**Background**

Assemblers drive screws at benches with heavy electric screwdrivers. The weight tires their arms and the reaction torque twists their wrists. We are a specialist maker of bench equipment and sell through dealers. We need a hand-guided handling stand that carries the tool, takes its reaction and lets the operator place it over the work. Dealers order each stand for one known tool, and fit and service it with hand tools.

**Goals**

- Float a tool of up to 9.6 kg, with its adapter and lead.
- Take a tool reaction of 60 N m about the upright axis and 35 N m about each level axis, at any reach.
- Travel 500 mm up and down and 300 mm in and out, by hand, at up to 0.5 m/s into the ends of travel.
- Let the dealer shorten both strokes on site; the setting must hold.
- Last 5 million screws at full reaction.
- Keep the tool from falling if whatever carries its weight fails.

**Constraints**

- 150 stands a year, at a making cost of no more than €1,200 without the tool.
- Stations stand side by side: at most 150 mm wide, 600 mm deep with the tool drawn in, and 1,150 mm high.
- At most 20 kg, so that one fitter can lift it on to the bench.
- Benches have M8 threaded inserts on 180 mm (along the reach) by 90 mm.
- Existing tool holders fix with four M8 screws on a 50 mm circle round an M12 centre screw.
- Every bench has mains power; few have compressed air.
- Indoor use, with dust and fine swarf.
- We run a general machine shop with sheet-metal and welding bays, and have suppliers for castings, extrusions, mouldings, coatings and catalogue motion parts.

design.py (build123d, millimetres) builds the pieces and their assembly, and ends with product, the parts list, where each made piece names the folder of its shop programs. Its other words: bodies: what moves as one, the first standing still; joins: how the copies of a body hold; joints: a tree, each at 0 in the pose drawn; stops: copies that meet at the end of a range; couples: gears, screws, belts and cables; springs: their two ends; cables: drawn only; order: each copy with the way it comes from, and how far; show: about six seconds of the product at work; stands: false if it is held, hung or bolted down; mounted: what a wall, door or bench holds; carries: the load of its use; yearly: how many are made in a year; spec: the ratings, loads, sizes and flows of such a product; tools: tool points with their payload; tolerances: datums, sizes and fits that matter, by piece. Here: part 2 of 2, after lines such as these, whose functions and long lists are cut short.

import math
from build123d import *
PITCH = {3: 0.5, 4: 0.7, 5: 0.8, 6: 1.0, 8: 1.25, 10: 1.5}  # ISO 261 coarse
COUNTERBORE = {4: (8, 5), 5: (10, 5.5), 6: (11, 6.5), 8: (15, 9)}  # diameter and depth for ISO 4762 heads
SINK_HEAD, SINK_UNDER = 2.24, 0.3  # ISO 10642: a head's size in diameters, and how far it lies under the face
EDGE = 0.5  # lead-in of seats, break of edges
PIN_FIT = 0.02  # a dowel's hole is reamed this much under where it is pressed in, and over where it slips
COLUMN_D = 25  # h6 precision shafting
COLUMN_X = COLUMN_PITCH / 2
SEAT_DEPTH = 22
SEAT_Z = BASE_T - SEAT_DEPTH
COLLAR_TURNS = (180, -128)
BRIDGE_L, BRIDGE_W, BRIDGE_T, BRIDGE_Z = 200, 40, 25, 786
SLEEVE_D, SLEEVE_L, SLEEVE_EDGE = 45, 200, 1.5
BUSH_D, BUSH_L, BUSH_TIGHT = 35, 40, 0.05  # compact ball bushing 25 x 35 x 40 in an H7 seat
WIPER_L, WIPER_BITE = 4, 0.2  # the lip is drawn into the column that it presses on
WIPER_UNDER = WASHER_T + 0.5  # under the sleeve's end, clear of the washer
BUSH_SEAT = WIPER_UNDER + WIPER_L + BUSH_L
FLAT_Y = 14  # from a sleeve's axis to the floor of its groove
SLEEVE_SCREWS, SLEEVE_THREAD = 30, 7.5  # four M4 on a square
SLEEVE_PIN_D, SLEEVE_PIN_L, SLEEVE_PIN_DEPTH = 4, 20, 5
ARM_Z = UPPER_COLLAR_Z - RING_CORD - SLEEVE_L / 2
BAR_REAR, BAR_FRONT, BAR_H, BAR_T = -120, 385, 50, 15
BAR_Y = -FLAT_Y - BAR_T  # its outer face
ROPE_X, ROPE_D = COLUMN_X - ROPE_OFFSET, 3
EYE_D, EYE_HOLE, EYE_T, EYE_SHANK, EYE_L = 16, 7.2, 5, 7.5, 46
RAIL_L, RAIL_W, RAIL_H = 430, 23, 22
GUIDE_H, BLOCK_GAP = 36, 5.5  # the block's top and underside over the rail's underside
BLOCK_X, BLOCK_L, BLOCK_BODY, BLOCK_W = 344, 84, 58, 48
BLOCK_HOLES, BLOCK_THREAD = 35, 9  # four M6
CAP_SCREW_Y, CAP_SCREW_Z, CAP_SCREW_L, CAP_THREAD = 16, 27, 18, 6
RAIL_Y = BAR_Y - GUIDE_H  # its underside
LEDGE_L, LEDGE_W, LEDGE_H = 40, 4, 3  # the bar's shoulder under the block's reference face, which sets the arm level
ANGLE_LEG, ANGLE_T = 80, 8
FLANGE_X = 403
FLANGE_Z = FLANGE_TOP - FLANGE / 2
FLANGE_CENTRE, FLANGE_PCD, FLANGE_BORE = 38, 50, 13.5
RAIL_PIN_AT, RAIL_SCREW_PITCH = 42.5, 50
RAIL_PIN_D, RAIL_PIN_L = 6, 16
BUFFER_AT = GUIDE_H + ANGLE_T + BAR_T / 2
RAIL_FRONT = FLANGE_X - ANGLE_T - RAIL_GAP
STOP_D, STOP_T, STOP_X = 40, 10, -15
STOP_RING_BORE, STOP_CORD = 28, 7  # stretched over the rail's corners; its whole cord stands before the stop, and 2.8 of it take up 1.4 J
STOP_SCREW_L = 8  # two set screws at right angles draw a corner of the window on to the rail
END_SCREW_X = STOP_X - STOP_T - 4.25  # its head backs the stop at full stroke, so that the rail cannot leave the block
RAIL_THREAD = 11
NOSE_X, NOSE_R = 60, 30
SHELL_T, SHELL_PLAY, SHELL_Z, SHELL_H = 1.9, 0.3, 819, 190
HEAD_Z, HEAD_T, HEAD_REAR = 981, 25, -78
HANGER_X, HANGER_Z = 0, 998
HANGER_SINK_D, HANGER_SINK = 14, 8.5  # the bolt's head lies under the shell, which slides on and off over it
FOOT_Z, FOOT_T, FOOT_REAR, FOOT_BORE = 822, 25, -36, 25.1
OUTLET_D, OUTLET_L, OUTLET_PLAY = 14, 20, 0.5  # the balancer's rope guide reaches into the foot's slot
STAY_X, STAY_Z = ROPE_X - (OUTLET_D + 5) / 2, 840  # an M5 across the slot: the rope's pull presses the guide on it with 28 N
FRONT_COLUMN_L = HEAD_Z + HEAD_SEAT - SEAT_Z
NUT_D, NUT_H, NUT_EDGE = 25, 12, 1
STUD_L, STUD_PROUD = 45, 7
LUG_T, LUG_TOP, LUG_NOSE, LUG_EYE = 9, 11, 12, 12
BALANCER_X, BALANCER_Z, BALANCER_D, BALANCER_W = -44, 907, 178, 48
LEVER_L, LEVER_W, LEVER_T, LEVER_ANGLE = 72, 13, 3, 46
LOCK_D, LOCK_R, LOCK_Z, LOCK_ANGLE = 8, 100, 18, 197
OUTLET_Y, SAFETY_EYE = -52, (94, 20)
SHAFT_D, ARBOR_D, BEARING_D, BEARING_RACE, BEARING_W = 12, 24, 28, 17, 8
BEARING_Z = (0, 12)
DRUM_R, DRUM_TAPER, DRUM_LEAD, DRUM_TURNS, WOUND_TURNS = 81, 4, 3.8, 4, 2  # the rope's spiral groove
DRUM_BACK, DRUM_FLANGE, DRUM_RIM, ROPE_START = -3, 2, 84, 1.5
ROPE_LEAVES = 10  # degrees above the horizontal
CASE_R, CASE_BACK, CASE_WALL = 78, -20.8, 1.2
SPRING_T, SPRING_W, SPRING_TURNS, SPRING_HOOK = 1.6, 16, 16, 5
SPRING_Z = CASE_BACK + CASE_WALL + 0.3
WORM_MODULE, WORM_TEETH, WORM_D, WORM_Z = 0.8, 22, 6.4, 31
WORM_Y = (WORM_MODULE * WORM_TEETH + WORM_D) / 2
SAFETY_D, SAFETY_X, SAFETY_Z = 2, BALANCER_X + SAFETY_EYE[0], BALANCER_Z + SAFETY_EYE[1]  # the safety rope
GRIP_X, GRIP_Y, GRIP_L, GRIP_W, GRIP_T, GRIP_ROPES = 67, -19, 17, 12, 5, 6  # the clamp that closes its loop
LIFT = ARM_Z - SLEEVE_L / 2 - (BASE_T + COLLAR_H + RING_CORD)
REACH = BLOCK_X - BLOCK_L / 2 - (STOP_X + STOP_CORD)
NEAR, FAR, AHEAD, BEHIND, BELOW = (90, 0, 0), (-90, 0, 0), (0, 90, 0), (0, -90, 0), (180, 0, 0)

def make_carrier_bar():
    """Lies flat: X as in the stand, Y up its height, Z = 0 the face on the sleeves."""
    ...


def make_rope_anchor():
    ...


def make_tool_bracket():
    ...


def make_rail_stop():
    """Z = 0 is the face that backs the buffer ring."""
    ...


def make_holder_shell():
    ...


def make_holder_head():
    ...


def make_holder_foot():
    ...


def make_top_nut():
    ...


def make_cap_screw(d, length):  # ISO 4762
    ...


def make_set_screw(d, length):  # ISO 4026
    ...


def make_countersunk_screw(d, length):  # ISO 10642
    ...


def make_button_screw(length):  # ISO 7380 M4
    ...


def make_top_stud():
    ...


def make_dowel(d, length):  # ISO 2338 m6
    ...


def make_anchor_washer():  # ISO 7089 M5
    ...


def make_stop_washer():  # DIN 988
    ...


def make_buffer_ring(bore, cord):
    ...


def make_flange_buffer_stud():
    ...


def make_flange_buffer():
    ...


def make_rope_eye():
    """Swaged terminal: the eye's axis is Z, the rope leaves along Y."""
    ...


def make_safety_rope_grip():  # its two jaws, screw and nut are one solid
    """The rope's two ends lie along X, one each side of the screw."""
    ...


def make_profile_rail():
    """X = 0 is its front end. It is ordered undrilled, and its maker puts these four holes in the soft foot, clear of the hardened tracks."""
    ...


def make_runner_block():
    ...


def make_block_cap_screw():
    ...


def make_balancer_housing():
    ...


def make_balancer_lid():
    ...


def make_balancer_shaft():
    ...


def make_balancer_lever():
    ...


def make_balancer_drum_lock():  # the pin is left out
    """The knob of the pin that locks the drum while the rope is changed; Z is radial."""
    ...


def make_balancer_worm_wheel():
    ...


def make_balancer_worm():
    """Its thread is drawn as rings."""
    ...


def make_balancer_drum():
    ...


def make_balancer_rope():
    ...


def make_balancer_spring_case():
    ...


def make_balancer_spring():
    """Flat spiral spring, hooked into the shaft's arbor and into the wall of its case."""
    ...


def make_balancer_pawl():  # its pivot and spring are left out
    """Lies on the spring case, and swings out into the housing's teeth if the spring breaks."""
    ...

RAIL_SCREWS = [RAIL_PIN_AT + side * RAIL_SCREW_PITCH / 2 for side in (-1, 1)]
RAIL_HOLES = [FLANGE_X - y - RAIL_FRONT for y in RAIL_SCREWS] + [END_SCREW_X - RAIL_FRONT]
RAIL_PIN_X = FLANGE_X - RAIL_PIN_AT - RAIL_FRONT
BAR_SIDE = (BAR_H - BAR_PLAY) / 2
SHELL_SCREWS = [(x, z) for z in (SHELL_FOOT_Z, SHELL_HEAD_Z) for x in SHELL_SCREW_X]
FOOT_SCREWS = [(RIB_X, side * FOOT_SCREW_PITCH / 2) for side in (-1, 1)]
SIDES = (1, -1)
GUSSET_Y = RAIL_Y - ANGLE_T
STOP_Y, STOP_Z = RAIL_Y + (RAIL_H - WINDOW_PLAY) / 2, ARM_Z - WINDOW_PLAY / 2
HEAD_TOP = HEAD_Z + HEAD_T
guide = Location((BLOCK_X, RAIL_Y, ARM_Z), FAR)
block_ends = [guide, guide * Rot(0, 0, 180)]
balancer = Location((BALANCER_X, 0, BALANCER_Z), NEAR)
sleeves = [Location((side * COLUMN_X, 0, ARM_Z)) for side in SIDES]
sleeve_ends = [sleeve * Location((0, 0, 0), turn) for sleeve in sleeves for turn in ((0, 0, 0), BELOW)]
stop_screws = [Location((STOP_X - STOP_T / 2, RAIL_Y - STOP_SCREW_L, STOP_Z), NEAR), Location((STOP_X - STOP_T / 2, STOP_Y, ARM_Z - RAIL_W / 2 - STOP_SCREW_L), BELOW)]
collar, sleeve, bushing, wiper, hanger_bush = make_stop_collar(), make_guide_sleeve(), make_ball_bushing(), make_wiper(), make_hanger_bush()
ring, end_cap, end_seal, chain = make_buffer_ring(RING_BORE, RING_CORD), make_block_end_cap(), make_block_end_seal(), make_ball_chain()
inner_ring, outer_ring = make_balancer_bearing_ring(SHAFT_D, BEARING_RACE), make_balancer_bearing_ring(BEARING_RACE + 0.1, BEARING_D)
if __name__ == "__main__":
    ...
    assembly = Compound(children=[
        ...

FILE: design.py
        Location((NOSE_X, 0, FOOT_Z)) * make_holder_foot(),  # Holder foot-1
        *[Location((NOSE_X + x, y, FOOT_Z + FOOT_T - COUNTERBORE[5][1])) * make_cap_screw(5, 40) for x, y in FOOT_SCREWS],  # Holder screw
        Location((NOSE_X, 0, HEAD_Z)) * make_holder_head(),  # Holder head-1
        Location((COLUMN_X, 0, HEAD_TOP + NUT_H + STUD_PROUD)) * make_top_stud(),  # Top stud-1
        Location((COLUMN_X, 0, HEAD_TOP)) * make_top_nut(),  # Top nut-1
        Location((NOSE_X, -SHELL_PLAY, SHELL_Z)) * make_holder_shell(),  # Holder shell-1
        *[Location((NOSE_X + x, NOSE_R + SHELL_T, z), FAR) * make_button_screw(8) for x, z in SHELL_SCREWS],  # Shell screw
        Location((HANGER_X, HANGER_SINK - NOSE_R, HANGER_Z), NEAR) * make_cap_screw(8, 50),  # Hanger bolt-1
        *[Location((HANGER_X, side * LUG_T / 2, HANGER_Z), turn) * hanger_bush for side, turn in zip(SIDES, (FAR, NEAR))],  # Hanger bush
        Location((STAY_X, COUNTERBORE[5][1] - NOSE_R, STAY_Z), NEAR) * make_cap_screw(5, 50),  # Stay screw-1
        Location((GRIP_X, GRIP_Y, SAFETY_Z), NEAR) * make_safety_rope_grip(),  # Safety rope grip-1

        balancer * make_balancer_housing(),  # Balancer housing-1
        balancer * make_balancer_lid(),  # Balancer lid-1
        balancer * make_balancer_shaft(),  # Balancer shaft-1
        balancer * Rot(0, 0, LEVER_ANGLE) * make_balancer_lever(),  # Balancer lever-1
        balancer * Rot(0, 0, LOCK_ANGLE) * Location((0, 0, LOCK_Z - 1), AHEAD) * make_balancer_drum_lock(),  # Balancer drum lock-1
        balancer * Location((0, 0, WORM_Z)) * make_balancer_worm_wheel(),  # Balancer worm wheel-1
        balancer * Location((0, WORM_Y, WORM_Z), BEHIND) * make_balancer_worm(),  # Balancer worm-1
        *[balancer * Location((0, 0, z)) * inner_ring for z in BEARING_Z],  # Balancer bearing inner ring
        *[balancer * Location((0, 0, z)) * outer_ring for z in BEARING_Z],  # Balancer bearing outer ring
        balancer * make_balancer_drum(),  # Balancer drum-1
        balancer * make_balancer_rope(),  # Balancer wound rope-1
        balancer * make_balancer_spring_case(),  # Balancer spring case-1
        balancer * make_balancer_spring(),  # Balancer spiral spring-1
        balancer * Rot(0, 0, 100) * make_balancer_pawl(),  # Balancer safety pawl-1

        *[place * sleeve for place in sleeves],  # Guide sleeve
        *[end * Location((0, 0, SLEEVE_L / 2 - BUSH_SEAT)) * bushing for end in sleeve_ends],  # Ball bushing
        *[end * Location((0, 0, SLEEVE_L / 2 - WIPER_UNDER - WIPER_L)) * wiper for end in sleeve_ends],  # Wiper
        *[end * Location((0, 0, SLEEVE_L / 2)) * make_stop_washer() for end in sleeve_ends],  # Stop washer
        Location((0, -FLAT_Y, ARM_Z), NEAR) * make_carrier_bar(),  # Carrier bar-1
        *[place * Location((a * SLEEVE_SCREWS / 2, BAR_Y + COUNTERBORE[4][1], b * SLEEVE_SCREWS / 2), NEAR) * make_cap_screw(4, 16) for place in sleeves for a in SIDES for b in SIDES],  # Sleeve screw
        Location((-COLUMN_X - SLEEVE_SCREWS / 2, SLEEVE_PIN_DEPTH - FLAT_Y, ARM_Z), NEAR) * make_dowel(SLEEVE_PIN_D, SLEEVE_PIN_L),  # Sleeve dowel-1
        Location((ROPE_X, -FLAT_Y, ARM_Z), FAR) * make_rope_anchor(),  # Rope anchor-1
        Location((ROPE_X, 0, ARM_Z), NEAR) * make_rope_eye(),  # Rope eye-1
        Location((ROPE_X, EYE_T / 2, ARM_Z), FAR) * make_anchor_washer(),  # Anchor washer-1
        Location((ROPE_X, EYE_T / 2 + 1, ARM_Z), FAR) * make_cap_screw(5, 30),  # Anchor screw-1
        guide * make_runner_block(),  # Runner block-1
        *[end * end_cap for end in block_ends],  # Block end cap
        *[end * end_seal for end in block_ends],  # Block end seal
        *[end * Location((BLOCK_L / 2, side * CAP_SCREW_Y, CAP_SCREW_Z), AHEAD) * make_block_cap_screw() for end in block_ends for side in SIDES],  # Block cap screw
        *[end * chain for end in block_ends],  # Block ball chain
        *[Location((BLOCK_X + a * BLOCK_HOLES / 2, -FLAT_Y - COUNTERBORE[6][1], ARM_Z + b * BLOCK_HOLES / 2), FAR) * make_cap_screw(6, 16) for a in SIDES for b in SIDES],  # Block screw

        Location((RAIL_FRONT, RAIL_Y, ARM_Z), FAR) * make_profile_rail(),  # Profile rail-1
        Location((FLANGE_X, GUSSET_Y, ARM_Z), (0, 0, 90)) * make_tool_bracket(),  # Tool bracket-1
        *[Location((FLANGE_X - y, GUSSET_Y + SINK_UNDER, ARM_Z), NEAR) * make_countersunk_screw(5, 16) for y in RAIL_SCREWS],  # Bracket screw
        Location((FLANGE_X - RAIL_PIN_AT, GUSSET_Y + EDGE, ARM_Z), FAR) * make_dowel(RAIL_PIN_D, RAIL_PIN_L),  # Bracket dowel-1
        Location((FLANGE_X - ANGLE_T, GUSSET_Y + BUFFER_AT, ARM_Z), BEHIND) * make_flange_buffer_stud(),  # Flange buffer stud-1
        Location((FLANGE_X - ANGLE_T, GUSSET_Y + BUFFER_AT, ARM_Z), BEHIND) * make_flange_buffer(),  # Flange buffer-1
        Location((STOP_X, STOP_Y, STOP_Z), AHEAD) * make_rail_stop(),  # Rail stop-1
        *[place * make_set_screw(6, STOP_SCREW_L) for place in stop_screws],  # Rail stop screw
        Location((END_SCREW_X, RAIL_Y, ARM_Z), NEAR) * make_cap_screw(5, 8),  # Rail end screw-1
        Location((STOP_X + STOP_CORD / 2, STOP_Y, ARM_Z), AHEAD) * make_buffer_ring(STOP_RING_BORE, STOP_CORD),  # Rail buffer ring-1
    ])


def copies(name, count, first=1):
    return [f"{name}-{k}" for k in range(first, first + count)]


def female(size, start, end):
    return {"male": False, "d": size, "pitch": PITCH[size], "from": list(start), "to": list(end)}


def male(size, start, end):
    return {"male": True, "d": size, "pitch": PITCH[size], "from": [0, 0, start], "to": [0, 0, end]}


def made(folder, material, finish):
    return {"folder": folder, "material": material, "finish": finish}


ALUMINIUM, STRONG_ALUMINIUM, SHAFTING, TURNING_STEEL = "aluminium 6061-T6", "aluminium 7075-T6", "hardened shaft steel", "free-cutting steel 11SMnPb30"
SILVER, SATIN, DARK_GREY, WHITE = "#c4c1c7 anodised aluminium", "#adbab0 anodised aluminium", "#626267 paint", "#ebecf1 paint"
MOVING_KG, PAYLOAD_KG = 4.4, 9.6  # carriage and arm; the rated tool with its adapter and lead
# The balancer is ordered for the tool. One housing takes four springs, which between them float every tool up to the rated one:
# up to 1.6 kg, 1.6 to 3.6, 3.6 to 5.6, and 5.6 to 9.6. This stand has the one for the rated tool.
BALANCER_RANGES = [(4, 6), (6, 8), (8, 10), (10, 14)]
BALANCER_KG = next(kg for kg in BALANCER_RANGES if MOVING_KG + PAYLOAD_KG <= kg[1])
BALANCER = f"spring balancer {BALANCER_KG[0]} to {BALANCER_KG[1]} kg with worm adjuster, drum lock, safety eye, rope guide d{OUTLET_D}, 3 mm steel rope"
GUIDE = (f"profile rail and carriage 25, low, {RAIL_L} long, 26.5 kN; rail to order, with no holes but these, made by its maker from below: "
         f"M5 x {RAIL_THREAD} deep at {', '.join(f'{-x:g}' for x in RAIL_HOLES)} and dowel hole {RAIL_PIN_D + PIN_FIT:g} H7 at {-RAIL_PIN_X:g} from the front end, position 0.05")
BUFFER = "rubber stop buffer 15 x 10, crowned, 70 Shore A, with stud M5 x 8"

BALANCER_FIXED = ["Balancer housing-1", "Balancer lid-1", "Balancer shaft-1", "Balancer lever-1", "Balancer drum lock-1", "Balancer worm wheel-1", "Balancer worm-1", *copies("Balancer bearing inner ring", 2)]
DRUM = ["Balancer drum-1", "Balancer wound rope-1", "Balancer spring case-1", "Balancer spiral spring-1", "Balancer safety pawl-1", *copies("Balancer bearing outer ring", 2)]
BLOCK = ["Runner block-1", *copies("Block end cap", 2), *copies("Block end seal", 2), *copies("Block cap screw", 4), *copies("Block ball chain", 2)]
PLUS_X, MINUS_X, PLUS_Y, MINUS_Y, PLUS_Z, MINUS_Z = [1, 0, 0], [-1, 0, 0], [0, 1, 0], [0, -1, 0], [0, 0, 1], [0, 0, -1]
LEAVING_R = DRUM_R - DRUM_TAPER * WOUND_TURNS
LEAVING = [BALANCER_X + LEAVING_R * math.cos(math.radians(ROPE_LEAVES)), -ROPE_START - DRUM_LEAD * WOUND_TURNS, BALANCER_Z + LEAVING_R * math.sin(math.radians(ROPE_LEAVES))]
SPRING_Y = -SPRING_Z - SPRING_W / 2
TOOL_POINT = [FLANGE_X, GUSSET_Y + FLANGE_CENTRE, ARM_Z + FLANGE_Z]
RATED_MZ, RATED_MXY = 60, 35  # N m at the flange: the screwdriver's reaction about the upright axis, and about each level axis


def put(names, way, travel):
    return {"put": [names] if isinstance(names, str) else names, "from": way, "travel": travel}


def sleeve_steps(k):
    ends = ((2 * k - 1, PLUS_Z), (2 * k, MINUS_Z))
    return [{"put": [f"Guide sleeve-{k}"]}, *[put(f"{name}-{end}", way, travel) for end, way in ends for name, travel in (("Ball bushing", 50), ("Wiper", 10), ("Stop washer", 5))]]


def collar_steps(k):
    """The screw is started on the bench, and tightened with a key when the stop is set."""
    turn = math.radians(COLLAR_TURNS[k - 1])
    return [{"put": [f"Stop collar-{k}"]}, put(f"Collar screw-{k}", [round(math.sin(turn), 4), round(-math.cos(turn), 4), 0], 25)]


def flange_force(newton_metres, lever, way):
    """The force on the flange that gives a rated moment at the end of a lever."""
    return {"on": "Tool bracket-1", "newtons": round(newton_metres * 1000 / lever), "way": way, "at": TOOL_POINT}


product = {
    "name": "Hand-guided handling stand with two columns, profile rail arm and spring balancer",
    "yearly": 150,
    "pieces": {
        "Base plate": made("base_plate", ALUMINIUM, SILVER),
        "Front column": made("front_column", SHAFTING, "chrome"),
        "Rear column": made("rear_column", SHAFTING, "chrome"),
        "Stop collar": made("stop_collar", ALUMINIUM, SATIN),
        "Bridge": made("bridge", ALUMINIUM, SILVER),
        "Holder shell": made("holder_shell", "aluminium 5052-H32", DARK_GREY),
        "Holder head": made("holder_head", ALUMINIUM, DARK_GREY),
        "Holder foot": made("holder_foot", ALUMINIUM, DARK_GREY),
        "Top nut": made("top_nut", TURNING_STEEL, "zinc steel"),
        "Hanger bush": made("hanger_bush", "brass C360", "brass"),
        "Guide sleeve": made("guide_sleeve", ALUMINIUM, SATIN),
        "Carrier bar": made("carrier_bar", ALUMINIUM, SILVER),
        "Rope anchor": made("rope_anchor", TURNING_STEEL, "zinc steel"),
        "Tool bracket": made("tool_bracket", ALUMINIUM, SATIN),
        "Rail stop": made("rail_stop", STRONG_ALUMINIUM, SATIN),

        "Column screw": {"bought": "ISO10642 M10x25"},
        "Cross screw": {"bought": "ISO4026 M8x16", "finish": "zinc steel"},
        "Collar screw": {"bought": "ISO4762 M4x16"},  # class 12.9, 4 N m
        "Bridge clamp screw": {"bought": "ISO4762 M6x30", "finish": "zinc steel"},
        "Holder screw": {"bought": "ISO4762 M5x40"},
        "Top stud": {"bought": "ROD M10x45"},  # thread locked in the column
        "Shell screw": {"bought": "ISO7380 M4x8"},
        "Hanger bolt": {"bought": "ISO4762 M8x50", "finish": "zinc steel"},  # 12 N m, thread locked
        "Stay screw": {"bought": "ISO4762 M5x50"},  # 2 N m, thread locked
        "Sleeve screw": {"bought": "ISO4762 M4x16", "finish": "zinc steel"},  # 3 N m
        "Sleeve dowel": {"bought": "ISO2338 4x20"},
        "Anchor washer": {"bought": "ISO7089 M5"},
        "Anchor screw": {"bought": "ISO4762 M5x30"},  # thread locked; the balancer's drum is locked before it is taken out
        "Block screw": {"bought": "ISO4762 M6x16"},  # 10 N m, with the block pressed on the bar's shoulder
        "Bracket screw": {"bought": "ISO10642 M5x16", "finish": "zinc steel"},  # thread locked
        "Bracket dowel": {"bought": "ISO2338 6x16"},
        "Rail stop screw": {"bought": "ISO4026 M6x8", "finish": "zinc steel"},  # 4.5 N m
        "Rail end screw": {"bought": "ISO4762 M5x8", "finish": "zinc steel"},  # thread locked
        "Column buffer ring": {"bought": "ORING 24x6", "material": "rubber NBR", "finish": "black rubber"},
        "Rail buffer ring": {"bought": "ORING 28x7", "material": "rubber NBR", "finish": "black rubber"},  # grips the rail's four corners, captive between stop and block
        "Flange buffer": {"bought": BUFFER, "material": "rubber NR", "finish": "black rubber", "grams": 2},
        "Flange buffer stud": {"bought": BUFFER, "material": "zinc steel", "finish": "zinc steel", "grams": 3,
                               "threads": [male(5, 0, -ANGLE_T)]},
        "Ball bushing": {"bought": "compact linear ball bush 25 x 35 x 40, 1990 N", "material": "bearing steel", "finish": "ground steel", "grams": 66},
        "Wiper": {"bought": "shaft wiper ring 25 x 35 x 4, steel cased NBR", "material": "rubber NBR", "finish": "black rubber", "grams": 3},
        "Stop washer": {"bought": "support ring DIN 988 26 x 37 x 2, hardened", "material": "spring steel", "finish": "blackened steel", "grams": 8.5},
        "Safety rope grip": {"bought": "simplex wire rope clamp for 2 mm rope", "material": "steel", "finish": "zinc steel", "grams": 6},
        "Rope eye": {"bought": "swaged eye terminal for 3 mm wire rope", "material": "stainless steel 316", "finish": "stainless steel", "grams": 16},

        "Profile rail": {"bought": GUIDE, "material": "bearing steel", "finish": "#5a5a5a steel", "grams": 1500,
                         "threads": [female(5, (x, 0, 0), (x, 0, RAIL_THREAD)) for x in RAIL_HOLES]},
        "Runner block": {"bought": GUIDE, "material": "bearing steel", "finish": "#56565b steel", "grams": 420,
                         "threads": [female(6, (a * BLOCK_HOLES / 2, b * BLOCK_HOLES / 2, GUIDE_H), (a * BLOCK_HOLES / 2, b * BLOCK_HOLES / 2, GUIDE_H - BLOCK_THREAD)) for a in SIDES for b in SIDES]
                         + [female(3, (a * BLOCK_BODY / 2, b * CAP_SCREW_Y, CAP_SCREW_Z), (a * (BLOCK_BODY / 2 - CAP_THREAD), b * CAP_SCREW_Y, CAP_SCREW_Z)) for a in SIDES for b in SIDES]},
        "Block end cap": {"bought": GUIDE, "material": "acetal (POM)", "finish": "black plastic", "grams": 14},
        "Block end seal": {"bought": GUIDE, "material": "steel", "finish": "blackened steel", "grams": 6},
        "Block cap screw": {"bought": GUIDE, "material": "steel", "finish": "blackened steel", "grams": 1,
                            "threads": [male(3, -1.5, -CAP_SCREW_L)]},
        "Block ball chain": {"bought": GUIDE, "material": "bearing steel", "finish": "ground steel", "grams": 11},

        "Balancer housing": {"bought": BALANCER, "material": "aluminium A380", "finish": WHITE, "grams": 400},
        "Balancer lid": {"bought": BALANCER, "material": "aluminium A380", "finish": WHITE, "grams": 200},
        "Balancer shaft": {"bought": BALANCER, "material": "steel C45", "finish": WHITE, "grams": 140},
        "Balancer lever": {"bought": BALANCER, "material": "steel", "finish": WHITE, "grams": 30},
        "Balancer drum lock": {"bought": BALANCER, "material": "steel", "finish": WHITE, "grams": 4},
        "Balancer worm wheel": {"bought": BALANCER, "material": "phosphor bronze", "finish": "brass", "grams": 9},
        "Balancer worm": {"bought": BALANCER, "material": "steel C45", "finish": "zinc steel", "grams": 6},
        "Balancer bearing inner ring": {"bought": BALANCER, "material": "bearing steel", "finish": "ground steel", "grams": 7},
        "Balancer bearing outer ring": {"bought": BALANCER, "material": "bearing steel", "finish": "ground steel", "grams": 15},
        "Balancer drum": {"bought": BALANCER, "material": "aluminium A380", "finish": "aluminium", "grams": 340},
        "Balancer wound rope": {"bought": BALANCER, "material": "steel", "finish": "zinc steel", "grams": 35},
        "Balancer spring case": {"bought": BALANCER, "material": "steel DC01", "finish": "zinc steel", "grams": 270},
        "Balancer spiral spring": {"bought": BALANCER, "material": "spring steel", "finish": "blackened steel", "grams": 900},
        "Balancer safety pawl": {"bought": BALANCER, "material": "steel C45", "finish": "blackened steel", "grams": 11},
    },
    "bodies": {
        "frame": ["Base plate-1"],
        "drum": DRUM,
        "carriage": ["Carrier bar-1", *copies("Guide sleeve", 2), *copies("Ball bushing", 4), *copies("Wiper", 4), *copies("Stop washer", 4), *copies("Sleeve screw", 8), "Sleeve dowel-1",
                     "Rope anchor-1", "Rope eye-1", "Anchor washer-1", "Anchor screw-1", *BLOCK, *copies("Block screw", 4)],
        "arm": ["Profile rail-1", "Tool bracket-1", *copies("Bracket screw", 2), "Bracket dowel-1", "Flange buffer stud-1", "Flange buffer-1",
                "Rail stop-1", *copies("Rail stop screw", 2), "Rail end screw-1", "Rail buffer ring-1"],
    },
    "joins": [
        ["Bridge-1", "Front column-1", "clamp"], ["Bridge-1", "Rear column-1", "clamp"],
        *[[collar, "Front column-1", "clamp"] for collar in copies("Stop collar", 2)],
        *[[ring, "Front column-1", "press"] for ring in copies("Column buffer ring", 2)],  # stretched on by hand
        *[[f"{name}-{k}", f"Guide sleeve-{(k + 1) // 2}", "press"] for name in ("Ball bushing", "Wiper") for k in range(1, 5)],
        *[[f"Stop washer-{k}", f"Guide sleeve-{(k + 1) // 2}", "glue"] for k in range(1, 5)],  # the buffers press it on its shoulder; the compound only keeps it in
        ["Sleeve dowel-1", "Carrier bar-1", "press"], ["Bracket dowel-1", "Tool bracket-1", "press"],
    ],
    # Both axes are moved by hand, and the balancer is set until carriage, arm and tool float.
    # With no tool on, it holds the carriage against the upper stop: tools are changed there, or with the drum locked.
    # The two collars and the rail stop can be set anywhere to shorten the strokes; they stand fixed at the longest
    "joints": [
        {"name": "lift", "type": "slide", "on": "frame", "moves": "carriage", "at": [COLUMN_X, 0, ARM_Z], "axis": PLUS_Z, "range": [-LIFT, 0]},
        {"name": "reach", "type": "slide", "on": "carriage", "moves": "arm", "at": [BLOCK_X, RAIL_Y + RAIL_H / 2, ARM_Z], "axis": PLUS_X, "range": [0, REACH]},
        {"name": "balancer drum", "type": "hinge", "on": "frame", "moves": "drum", "at": [BALANCER_X, 0, BALANCER_Z], "axis": MINUS_Y},
    ],
    # The rope unwinds from a tapered groove of 73 to 77 radius: the ratio is the mean, and the wound turns keep their length
    "couples": [{"follows": "balancer drum", "drive": "lift", "ratio": round(math.degrees(1 / (LEAVING_R + DRUM_TAPER / 2)), 3), "cable": True, "drum": "Balancer drum-1"}],
    # The spring's inner end stands still with the shaft; the whole coil is listed with the drum
    "springs": [{"copy": "Balancer spiral spring-1", "from": ["frame", [BALANCER_X + (ARBOR_D + SPRING_T) / 2, SPRING_Y, BALANCER_Z]],
                 "to": ["drum", [BALANCER_X + CASE_R - CASE_WALL - SPRING_T / 2, SPRING_Y, BALANCER_Z]]}],
    "stops": [
        {"joint": "lift", "at": 0, "between": ["Stop washer-1", "Column buffer ring-2"]},
        {"joint": "lift", "at": -LIFT, "between": ["Stop washer-2", "Column buffer ring-1"]},
        {"joint": "reach", "at": 0, "between": ["Flange buffer-1", "Carrier bar-1"]},
        {"joint": "reach", "at": REACH, "between": ["Rail buffer ring-1", "Block end seal-2"]},
    ],
    # There is no supply, motor, sensor or board: the only lines are the working rope and the balancer's safety rope.
    "cables": [
        {"d": ROPE_D, "finish": "zinc steel", "through": [
            ["drum", LEAVING, [math.sin(math.radians(ROPE_LEAVES)), 0, -math.cos(math.radians(ROPE_LEAVES))]],
            ["frame", [ROPE_X, 0, BALANCER_Z + OUTLET_Y], MINUS_Z],
            ["frame", [ROPE_X, 0, BRIDGE_Z], MINUS_Z],
            ["carriage", [ROPE_X, 0, ARM_Z + EYE_L], MINUS_Z]]},
        {"d": SAFETY_D, "finish": "zinc steel", "through": [  # from the grip through the safety eye, round the column and back through the grip
            ["frame", [GRIP_X + GRIP_L / 2, GRIP_Y, SAFETY_Z + GRIP_ROPES / 2], MINUS_X],
            ["frame", [GRIP_X - GRIP_L / 2, GRIP_Y, SAFETY_Z + GRIP_ROPES / 2], MINUS_X],
            ["frame", [SAFETY_X, -4, SAFETY_Z], PLUS_Y],
            ["frame", [SAFETY_X, 4, SAFETY_Z], PLUS_Y],
            ["frame", [COLUMN_X, COLUMN_D / 2 + 2, SAFETY_Z], PLUS_X],
            ["frame", [COLUMN_X + COLUMN_D / 2 + 1.3, 0, SAFETY_Z], MINUS_Y],
            ["frame", [GRIP_X + GRIP_L / 2, GRIP_Y, SAFETY_Z - GRIP_ROPES / 2], MINUS_X],
            ["frame", [GRIP_X - GRIP_L / 2, GRIP_Y, SAFETY_Z - GRIP_ROPES / 2], MINUS_X]]},
    ],
    "order": [
        {"put": ["Base plate-1"]},
        put(["Front column-1", "Rear column-1"], PLUS_Z, 30),
        put(copies("Column screw", 2), MINUS_Z, 30),
        put("Cross screw-1", PLUS_X, 25),
        put("Cross screw-2", MINUS_X, 25),
        {"group": "lower collar", "steps": collar_steps(1)},
        put("@lower collar", PLUS_Z, FRONT_COLUMN_L),
        put("Column buffer ring-1", PLUS_Z, FRONT_COLUMN_L),
        {"group": "front sleeve", "steps": sleeve_steps(1)},
        {"group": "rear sleeve", "steps": sleeve_steps(2)},
        {"group": "bracket", "steps": [{"put": ["Tool bracket-1"]}, put(["Flange buffer stud-1", "Flange buffer-1"], MINUS_X, 15)]},
        {"group": "guide", "steps": [{"put": [*BLOCK, "Profile rail-1"]}, put("Rail buffer ring-1", MINUS_X, 35), put("Rail stop-1", MINUS_X, 30),
                                     put("Rail end screw-1", MINUS_Y, 15), put("Rail stop screw-1", MINUS_Y, 15), put("Rail stop screw-2", MINUS_Z, 15)]},
        {"group": "carriage", "steps": [
            {"put": ["Carrier bar-1"]},
            put("@front sleeve", PLUS_Y, 30),
            put("@rear sleeve", PLUS_Y, 30),
            put("Sleeve dowel-1", MINUS_Y, 30),
            put(copies("Sleeve screw", 8), MINUS_Y, 30),  # the front four are tightened only when the carriage is on the columns
            put("@guide", MINUS_Y, 30),
            put(copies("Block screw", 4), PLUS_Y, 25),
            put("@bracket", PLUS_X, 100),
            put("Bracket dowel-1", MINUS_Y, 20),
            put(copies("Bracket screw", 2), MINUS_Y, 20)]},
        put("@carriage", PLUS_Z, 450),
        put("Column buffer ring-2", PLUS_Z, 250),
        {"group": "upper collar", "steps": collar_steps(2)},
        put("@upper collar", PLUS_Z, 250),
        put("Bridge-1", PLUS_Z, 230),
        put(copies("Bridge clamp screw", 2), PLUS_Y, 40),
        put("Holder foot-1", PLUS_Z, 200),
        put(copies("Holder screw", 2), PLUS_Z, 45),
        put("Top stud-1", PLUS_Z, 25),
        put("Holder head-1", PLUS_Z, 50),
        {"group": "balancer", "steps": [{"put": BALANCER_FIXED + DRUM}, put("Hanger bush-1", PLUS_Y, 30), put("Hanger bush-2", MINUS_Y, 60)]},
        put("@balancer", MINUS_X, 200),  # its lug goes into the head's fork and its rope guide into the foot's slot
        put("Hanger bolt-1", MINUS_Y, 60),
        put("Stay screw-1", MINUS_Y, 60),
        put("Safety rope grip-1", MINUS_Y, 30),
        put("Holder shell-1", PLUS_X, 140),
        put(copies("Shell screw", 4), PLUS_Y, 15),  # the shell's flat cheek turns the head into line with the foot
        put("Top nut-1", PLUS_Z, 25),
        put("Rope anchor-1", PLUS_Y, 45),
        put("Rope eye-1", PLUS_Y, 35),
        put("Anchor washer-1", PLUS_Y, 30),
        put("Anchor screw-1", PLUS_Y, 55),
    ],
    "show": [
        {"move": {"reach": 300}, "seconds": 1},
        {"move": {"lift": -480}, "seconds": 1.3},
        {"move": {"lift": -330}, "seconds": 0.6},
        {"move": {"reach": 120}, "seconds": 0.7},
        {"move": {"lift": -480}, "seconds": 0.6},
        {"move": {"lift": 0, "reach": 0}, "seconds": 1.6},
    ],
    "tools": [{"on": "Tool bracket-1", "at": TOOL_POINT, "payload_kg": PAYLOAD_KG}],
    "carries": [{"on": ["Tool bracket-1"], "newtons": 96}],
    "stands": False,
    "mounted": ["Base plate-1"],
    "spec": {
        "grams": 18000,
        "size": [None, None, 1025],
        "mates": [["Tool bracket-1", "PCD 50"]],
        # The ratings are pure moments. These forces give them at the base, and the last two give Mz and My at the runner block
        "loads": [flange_force(RATED_MZ, FLANGE_X, PLUS_Y), flange_force(RATED_MXY, ARM_Z + FLANGE_Z, MINUS_Y),
                  flange_force(RATED_MZ, FLANGE_X - BLOCK_X, PLUS_Y), flange_force(RATED_MXY, FLANGE_X - BLOCK_X, MINUS_Z)],
    },
    # The columns' pitch is bored alike in base and bridge; the front sleeve has no dowel, and finds its place on its column.
    "tolerances": {
        "Base plate": {"general": "ISO 2768-mK", "features": [{"at": [side * COLUMN_X, 0, SEAT_Z + SEAT_DEPTH / 2], "size": "H7", "position": 0.04, "ra": 0.8} for side in SIDES]},
        "Bridge": {"general": "ISO 2768-mK", "features": [{"at": [side * COLUMN_X, 0, BRIDGE_T / 2], "size": "H7", "position": 0.04, "ra": 0.8} for side in SIDES]},
        "Guide sleeve": {"general": "ISO 2768-mK", "features": [{"at": [0, BUSH_D / 2, side * (SLEEVE_L - BUSH_L) / 2], "size": "H7", "position": 0.04, "ra": 0.8} for side in SIDES]
                         + [{"at": [0, -FLAT_Y - 4, side * BAR_H / 2], "place": 0.02} for side in SIDES]},
        "Carrier bar": {"general": "ISO 2768-mK", "features": [{"at": [0, side * BAR_SIDE, BAR_T / 2], "place": 0.03} for side in SIDES]
                        + [{"at": [BLOCK_X, -BLOCK_W / 2, BAR_T + LEDGE_H / 2], "place": 0.03}]},
    },
}
